Subject: Collet nut with built-in dust extraction for ER32 router spindles

Hello,

We supply joinery shops that nest MDF, chipboard and plywood on CNC routers. The hood catches the airborne dust but leaves chips packed in the cut. We want a collet nut that is also a fan: it clamps the cutter, sucks the chips out of the cut and throws them up into the hood.

It replaces the nut on existing ER32 holders (ISO 15488 / DIN 6499). These have an M40 x 1.5 right-hand thread, 16 mm long from mouth to shoulder, and the shoulder is up to 50 mm across. Collets must close by their full 1 mm. They must go into the nut by hand and come out of the holder with it.

Spindles turn right-handed, at 6,000 to 18,000 rpm, all shift. The nut alone should be balanced to G2.5 at top speed. Shops tighten to 70 Nm, and some to 130 Nm, with a standard pin hook wrench.

The front of the nut will run 2 to 10 mm above the board. Chips and slivers up to 8 mm must pass through. Between clamps and hood there is room for 90 mm diameter and 45 mm height. The tool changer allows 300 g. We can give up 15 mm of cutter reach in front of the collet, and 500 W of spindle power.

We expect to sell 1,500 a year and would like to pay no more than 400 dollars each.

Regards

---

**What speed and torque ask for**

The nut has two jobs that pull against each other. As a clamp it wants solid metal round the thread and cone. As a fan it wants that metal cut away.

At 130 Nm the thrust follows from friction. With a coefficient of 0.12, the thread, its lead and the cone resist at arms of about 2.7, 0.2 and 3.6 mm. So 130 Nm / 6.5 mm gives about 20 kN.

At 18,000 rpm (1,885 rad/s), G2.5 allows the centre of mass to lie 2.5 / 1,885 = 0.0013 mm off the axis. For a 250 g nut that is 0.33 g mm. This small figure decides much of what follows.

**One piece, in aluminium**

A plain steel nut with a fan ring fixed round it is the obvious layout. But if the ring is half the mass, a slip of under 0.003 mm in the joint uses up the whole balance allowance. One piece has no joint to slip.

In steel, the same body would weigh 250 x 7.85 / 2.81 = 700 g, against 300 g allowed. I choose aluminium 7075-T6, with a yield stress of about 500 MPa. A softer aluminium would serve the rim, but not the small lip that pulls the collet out.

**How large a fan**

Pressure grows with the square of rim speed, so a larger fan sucks better. Its power, however, grows with the fifth power of diameter. At the full 90 mm it would take 1.8 times what it takes at 80 mm. I estimate 100 to 300 W at 80 mm, so 90 mm could exceed the 500 W limit. I take 80 mm.

The rim then moves at 75 m/s. As a free ring it carries 2,810 x 75² = 16 MPa of hoop stress.

**From the cut up to the hood**

The front is an open bowl, 67 mm across and 10 mm deep, with an 11 mm sweep from wall to floor. A deeper bowl would cost cutter reach. An unbroken rim runs round the front and ties the vanes together; over each window it is still about 4.8 mm high.

Nine passages lead from the bowl outward and rearward, which is upward in use. Each is a 12 mm wide slot whose floor is a straight ramp at about 50 degrees, so the chips leave towards the hood. The slots lean 15 degrees and trail behind the right-hand rotation. The windows run from about 2 mm off the rear face to 35 mm.

Twisted blades might move air better, but a ball mill would have to sweep every surface of them. Parallel walls and a straight ramp let an end mill cut along the passage, and the price aim settles it for the straight slot.

**Seating and drawing the collet**

The collet's nose bears on a cone of 30 degrees a side, from 27 to 32.8 mm. With the collet fully closed its edge is 32 mm across, and 20 kN over the 232 mm² of projected ring gives 86 MPa.

Unscrewing the nut can leave the collet wedged in its taper, so a lip must reach into the collet's groove and pull. A concentric lip fails: the head is 33 mm across and closes by only 1 mm, so it can't pass an opening under 32 mm. That opening would hold it by 0.5 mm, and by nothing once it is closed.

I make the opening 32.8 mm and set it 1.4 mm off centre. The head goes in tilted, hooks over the wide side and clicks past with a 0.2 mm squeeze. The lip then overlaps it by 1.5 mm, or 1 mm when the collet is fully closed. The lip is 1.2 mm thick, in a groove of 3.6 mm.

**Full closure on a short thread**

Closing the collet by 1 mm takes 0.5 / tan 8° + 0.5 / tan 30° = 4.4 mm of travel. Nothing may bottom before the collet grips the shank.

At full closure the edge of the collet's head stands about 3.6 mm in front of the holder's mouth. The lip's rear face is 3.2 mm behind that edge, which leaves 0.4 mm. A plain 3 mm land in front of the cone sets the collet back far enough for the holder's shoulder to stay clear too. The shoulder enters a rear recess, 4.5 mm deep and 57 mm across at its floor.

The nut's thread is 13 mm long, and at least 11 mm of it is engaged. Shear is about 20,000 / (π x 40 x 11 x 0.8) = 18 MPa. The lead angle is 0.7 degrees against a friction angle near 7, so the nut holds without a lock. At least 3.5 mm of wall remains between the passages and the thread bore.

**Keeping the balance**

The off-centre lip alone is 4 g mm out of balance, twelve times the allowance. A crescent cut in the thread relief right behind it, 1.5 mm wide and 1.4 mm deep, takes the same moment from the heavy side.

One wrench hole of 9 mm, 6 mm deep, removes about 1.1 g at 37 mm radius, or some 40 g mm. Nine vanes offer no opposite pair, so I put a hole in every third vane.

An 80/90 hook wrench fits the outside. Its pin pushes with 130 / 0.037 = 3.5 kN, which is 65 MPa on the hole's projected area.

**Cutting it from bar**

At 1,500 a year a die doesn't pay, and I don't want hidden pores at 75 m/s. The nut is cut from heat-treated bar.

- **Turning, rear.** Outside, thread and cone are turned in one chucking, so thread and cone share an axis. The thread relief is two pitches long. The undercut behind the cone is 1.3 mm wide, for a short grooving insert.
- **Turning, front.** Soft jaws hold the outside while the rim, bowl and hub are turned.
- **Milling the lip.** The opening and crescent are cut from the rear, through the thread.
- **Milling the fan.** On three axes, an inlet and an outlet direction for each passage would mean 18 clampings. Five axes do the passages and wrench holes in one. The 3 mm corners of the ramp suit a 6 mm end mill.
- **Finish.** Tumbling takes off burrs that would catch fibres. The nut is polished and clear anodised. A 15 µm coat takes 0.03 mm from the thread's pitch diameter, so the thread is cut that much larger.
- **Balancing.** This comes last, with stock taken from the rear face and rim.

**What the user puts together**

There are no bought parts, and the factory joins nothing. The user clicks the collet into the nut, starts the nut on the holder, puts the cutter through the collet and tightens. The nut is never tightened without a shank.

**Check against the brief**

- Diameter 90 mm, height 45 mm: met, at 80 and 40 mm.
- Mass 300 g: met, at 250 g.
- Cutter reach 15 mm: met; the rim stands about 12 mm in front of the collet.
- Holder thread and full 1 mm closure: met at nominal sizes, with 0.4 mm to spare; to be tested on the holders in use, since 0.1 mm on the taper's diameter moves the collet by 0.05 / tan 8° = 0.36 mm. The tolerances of taper and collet are still to be added up; if they exceed 0.4 mm, the recess must be deeper and the lip thinner, which its strength may not allow.
- Chips of 8 mm: met; the slots are 12 mm wide and a 10 mm ball passes.
- Standard hook wrench: met, size 80/90.
- 130 Nm: to be tested. Thread and cone are lightly loaded, but only 1.7 mm of wall separates a wrench hole from the nearest passage. A pin that is only half in may bring it near yield. That stress has to be worked out before release; if it is too high, the slots must be narrower there.
- Collet in by hand, out with the nut: to be tested. A collet stuck dry may pull with 3.5 kN, and I estimate 375 MPa or more at the lip's root when it is fully closed. The sharp corner there and the repeated pulls come on top; unless a fatigue sum clears them, the corner must be rounded and the lip made thicker, by no more than the tolerances leave of the 0.4 mm behind it.
- 18,000 rpm, all shift: to be tested, by spinning and for wear; the free-ring hoop stress is low, but bending and fatigue where the vanes meet the rim have to be calculated before the spin test.
- G2.5: to be tested on every nut. It covers the nut alone, not how it seats on the holder.
- Chip removal at 2 to 10 mm, and 500 W: to be tested. Suction falls as the gap grows, and at 6,000 rpm it is a ninth of that at 18,000. Whether it still lifts chips there isn't shown; the airflow at that speed and a 10 mm gap must be worked out first.
- 400 dollars: not costed. One piece, straight slots and one five-axis clamping serve it. The five-axis time is the main risk and should be measured on a first batch.

The price of low mass is wear: steel runs on an aluminium cone and thread. They need a thin film of oil or dry wax, and a scored nut is replaced.

design.py (build123d, millimetres) builds the pieces and their assembly, and ends with product, the parts list, where each made piece names the folder of its shop programs. Its other words: order: each copy with the way it comes from, and how far; show: about six seconds of the product at work; stands: false if it is held, hung or bolted down; spins: how it spins; part_of: the larger machine; yearly: how many are made in a year; spec: the ratings, loads, sizes and flows of such a product.

FILE: design.py
"""ER32 vacuum collet nut: a clamping nut and a chip fan in one piece."""
from math import radians, sqrt, tan

from build123d import *


# Drum
OUTER_D = 80
HEIGHT = 40
EDGE = 0.5  # chamfer

# Intake bowl and hub
BOWL_D = 67
BOWL_CHAMFER = 1.5
BOWL_WALL_Z = 38  # where the straight wall ends
BOWL_R = 11  # the sweep from wall to floor
FLOOR_Z = 30
HUB_D = 38
HUB_CHAMFER = 1  # the hub's whole height

# Seat of the ER32 collet, DIN 6499 / ISO 15488
OPENING_D = 27
OPENING_LAND = 3  # sets the collet deep enough to close its full 1 mm on a holder with 16 of thread
CONE_ANGLE = 30  # a side
CONE_D = 32.8  # ends just short of the edge of the collet's head
UNDERCUT_D = 33.4  # clears that head, 33 across
UNDERCUT_W = 1.3  # a head with a rim up to 1 wide turns freely in it
LIP_T = 1.2  # the lip stands in the collet's groove, 3.6 wide, and draws the collet out
LIP_OPENING_D = 32.8  # the head clicks through it under a thumb
LIP_OFFSET = 1.4  # the lip overlaps the head by 1.5, and by 1 with the collet fully closed
LIP_CHAMFER = 0.3  # leads the head in and out
CRESCENT_W = 1.5  # a cut in the relief, as far off centre the other way, balances the lip from right behind it

# Thread for the ER32 holder: M40 x 1.5 - 6H, right hand
THREAD_D = 40
PITCH = 1.5
RELIEF_D = 40.6
RELIEF_W = 2 * PITCH
RECESS_DEPTH = 4.5
RECESS_D = 57  # clears the holder's shoulder and saves weight; its 45 degree wall sheds dust

# Air passages: slots that lean, and trail behind the right-hand rotation
PASSAGES = 9
SLOT_W = 12
SLOT_HEADING = -40
SLOT_LEAN = 15
SLOT_OFFSET = 8.5  # this, the ramp and the roofs are measured from the centre of the rear face
RAMP_SLOPE, RAMP_AT, RAMP_R = 50, 32.5, 3  # the slot's floor, which the chips slide along
ROOF_R = (3.5, 8)  # the corners of each roof
INLET = (75, 39, ROOF_R)  # from the bowl: slope, roof, corners
OUTLET = (0, 39, ROOF_R[::-1])  # from the outer wall

# Holes for the pin of a hook wrench 80/90, DIN 1810 B
WRENCH_HOLES = 3  # in every third vane, so that they balance each other
WRENCH_D = 9
WRENCH_DEPTH = 6
WRENCH_Z = 6.5
WRENCH_ANGLE = -94

FLOOR_R = BOWL_D / 2 - sqrt(BOWL_R**2 - (FLOOR_Z + BOWL_R - BOWL_WALL_Z) ** 2)
HUB_Z = FLOOR_Z + HUB_CHAMFER
CONE_FRONT_Z = HUB_Z - OPENING_LAND
CONE_REAR_Z = CONE_FRONT_Z - (CONE_D - OPENING_D) / 2 / tan(radians(CONE_ANGLE))
LIP_D = LIP_OPENING_D - 2 * LIP_OFFSET
LIP_FRONT_Z = CONE_REAR_Z - UNDERCUT_W
LIP_Z = LIP_FRONT_Z - LIP_T
RELIEF_Z = LIP_Z - RELIEF_W
WRENCH = Plane(Rot(Z=WRENCH_ANGLE) * Pos(OUTER_D / 2, 0, WRENCH_Z) * Rot(Y=90))  # on the outer wall, facing out


def slot_plane(slope):
    """A section of the first slot, square to a line of that slope: x across the slot, y to its roof, z inward."""
    return Plane(Rot(Z=SLOT_HEADING) * Rot(Y=SLOT_LEAN) * Pos(SLOT_OFFSET, 0) * Rot(X=slope - 90) * Rot(Z=180))


def make_passage():
    """The air in one passage: inlet and outlet meet under the rim, and share one ramp as their floor."""
    with BuildPart() as passage:
        for slope, roof, radii in (INLET, OUTLET):
            with BuildSketch(slot_plane(slope)) as section:
                with Locations((0, roof)):
                    Rectangle(SLOT_W, OUTER_D, align=(Align.CENTER, Align.MAX))
                for side, radius in zip((1, -1), radii):
                    fillet(section.vertices().sort_by_distance((side * SLOT_W / 2, roof, 0))[0], radius)
            extrude(amount=OUTER_D, both=True)
        with BuildSketch(slot_plane(RAMP_SLOPE)), Locations((0, RAMP_AT)):
            RectangleRounded(SLOT_W, HEIGHT, RAMP_R, align=(Align.CENTER, Align.MIN))
        extrude(amount=HEIGHT, both=True, mode=Mode.INTERSECT)
    return passage.part


def make_fan_nut():
    passage = make_passage()
    with BuildPart() as nut:
        with BuildSketch(Plane.XZ):
            with BuildLine():
                Polyline(
                    (FLOOR_R, FLOOR_Z), (HUB_D / 2, FLOOR_Z), (HUB_D / 2 - HUB_CHAMFER, HUB_Z),  # floor and hub
                    (OPENING_D / 2, HUB_Z), (OPENING_D / 2, CONE_FRONT_Z), (CONE_D / 2, CONE_REAR_Z),  # cone
                    (UNDERCUT_D / 2, CONE_REAR_Z), (UNDERCUT_D / 2, LIP_FRONT_Z),  # undercut
                    (LIP_D / 2, LIP_FRONT_Z), (LIP_D / 2, LIP_Z),  # lip
                    (RELIEF_D / 2, LIP_Z), (RELIEF_D / 2, RELIEF_Z),  # relief
                    (THREAD_D / 2, RELIEF_Z), (THREAD_D / 2, RECESS_DEPTH),  # thread
                    (RECESS_D / 2, RECESS_DEPTH), (RECESS_D / 2 + RECESS_DEPTH, 0),  # recess
                    (OUTER_D / 2 - EDGE, 0), (OUTER_D / 2, EDGE),  # rear face
                    (OUTER_D / 2, HEIGHT - EDGE), (OUTER_D / 2 - EDGE, HEIGHT),  # outer wall
                    (BOWL_D / 2 + BOWL_CHAMFER, HEIGHT), (BOWL_D / 2, HEIGHT - BOWL_CHAMFER),  # rim
                    (BOWL_D / 2, BOWL_WALL_Z),
                )
                RadiusArc((BOWL_D / 2, BOWL_WALL_Z), (FLOOR_R, FLOOR_Z), BOWL_R)
            make_face()
        revolve(axis=Axis.Z)

        # Off-centre opening of the lip, chamfered on both sides, and the crescent that balances it
        with BuildSketch(Plane.XZ.offset(-LIP_OFFSET)):
            land, mouth = LIP_OPENING_D / 2, LIP_OPENING_D / 2 + LIP_CHAMFER
            Polygon(
                (0, LIP_Z), (mouth, LIP_Z), (land, LIP_Z + LIP_CHAMFER),
                (land, LIP_FRONT_Z - LIP_CHAMFER), (mouth, LIP_FRONT_Z), (0, LIP_FRONT_Z), align=None,
            )
        revolve(axis=Axis((0, LIP_OFFSET, 0), (0, 0, 1)), mode=Mode.SUBTRACT)
        with BuildSketch(Plane.XY.offset(LIP_Z)), Locations((0, -LIP_OFFSET)):
            Circle(RELIEF_D / 2)
        extrude(amount=-CRESCENT_W, mode=Mode.SUBTRACT)

        # Passages
        with PolarLocations(0, PASSAGES):
            add(passage, mode=Mode.SUBTRACT)

        # Wrench holes
        with PolarLocations(0, WRENCH_HOLES), Locations(WRENCH):
            Hole(WRENCH_D / 2, WRENCH_DEPTH)
    return nut.part


if __name__ == "__main__":
    fan_nut = make_fan_nut()
    assembly = Compound(children=[
        Location((0, 0, 0)) * fan_nut,  # Fan nut-1
    ])

product = {
    "name": "ER32 vacuum collet nut",
    "yearly": 1500,
    "part_of": "CNC router spindle",
    "stands": False,  # in use it hangs on the tool holder, and spins with it
    "pieces": {
        "Fan nut": {
            "folder": "fan_nut", "material": "aluminium 7075-T6",
            "finish": "polished aluminium",  # under a clear anodic coat, which guards cone, lip and thread
            "threads": [{"male": False, "d": THREAD_D, "pitch": PITCH, "from": [0, 0, RECESS_DEPTH], "to": [0, 0, RELIEF_Z]}],
        },
    },
    "order": [{"put": ["Fan nut-1"]}],
    # The spindle turns it at 6,000 to 18,000 rpm. The holder is the machine's, so the 4.4 mm
    # that the nut is screwed along it to close the collet are no joint of the product
    "spins": {"axis": [0, 0, 1], "at": [0, 0, 0]},
    "show": [{"move": {"spin": 720}, "seconds": 6, "steady": True}],
    "spec": {
        "size": [OUTER_D, OUTER_D, HEIGHT],
        "grams": 250,
        "mates": [["Fan nut-1", "ER32 nut"]],  # thread, seat and lip; the outside is the fan's, wider than a plain nut's
        "loads": [  # at 130 Nm: the wrench's pin, and the collet's thrust, which really acts all round the cone
            {"on": "Fan nut-1", "newtons": 3500, "way": list(-WRENCH.y_dir), "at": list(WRENCH.origin)},
            {"on": "Fan nut-1", "newtons": 20000, "way": [0, 0, 1], "at": [LIP_D / 2, 0, (CONE_FRONT_Z + CONE_REAR_Z) / 2]},
        ],
        "flows": [{  # one of nine passages; the bar is suction that the nut itself makes at 18,000 rpm
            "of": "air", "bar": 0.02, "bore": 10, "in": [0, -FLOOR_R, (FLOOR_Z + HEIGHT) / 2],
            "out": list(slot_plane(RAMP_SLOPE).from_local_coords((0, RAMP_AT + SLOT_W / 2, -SLOT_W / 2))),
        }],
    },
}
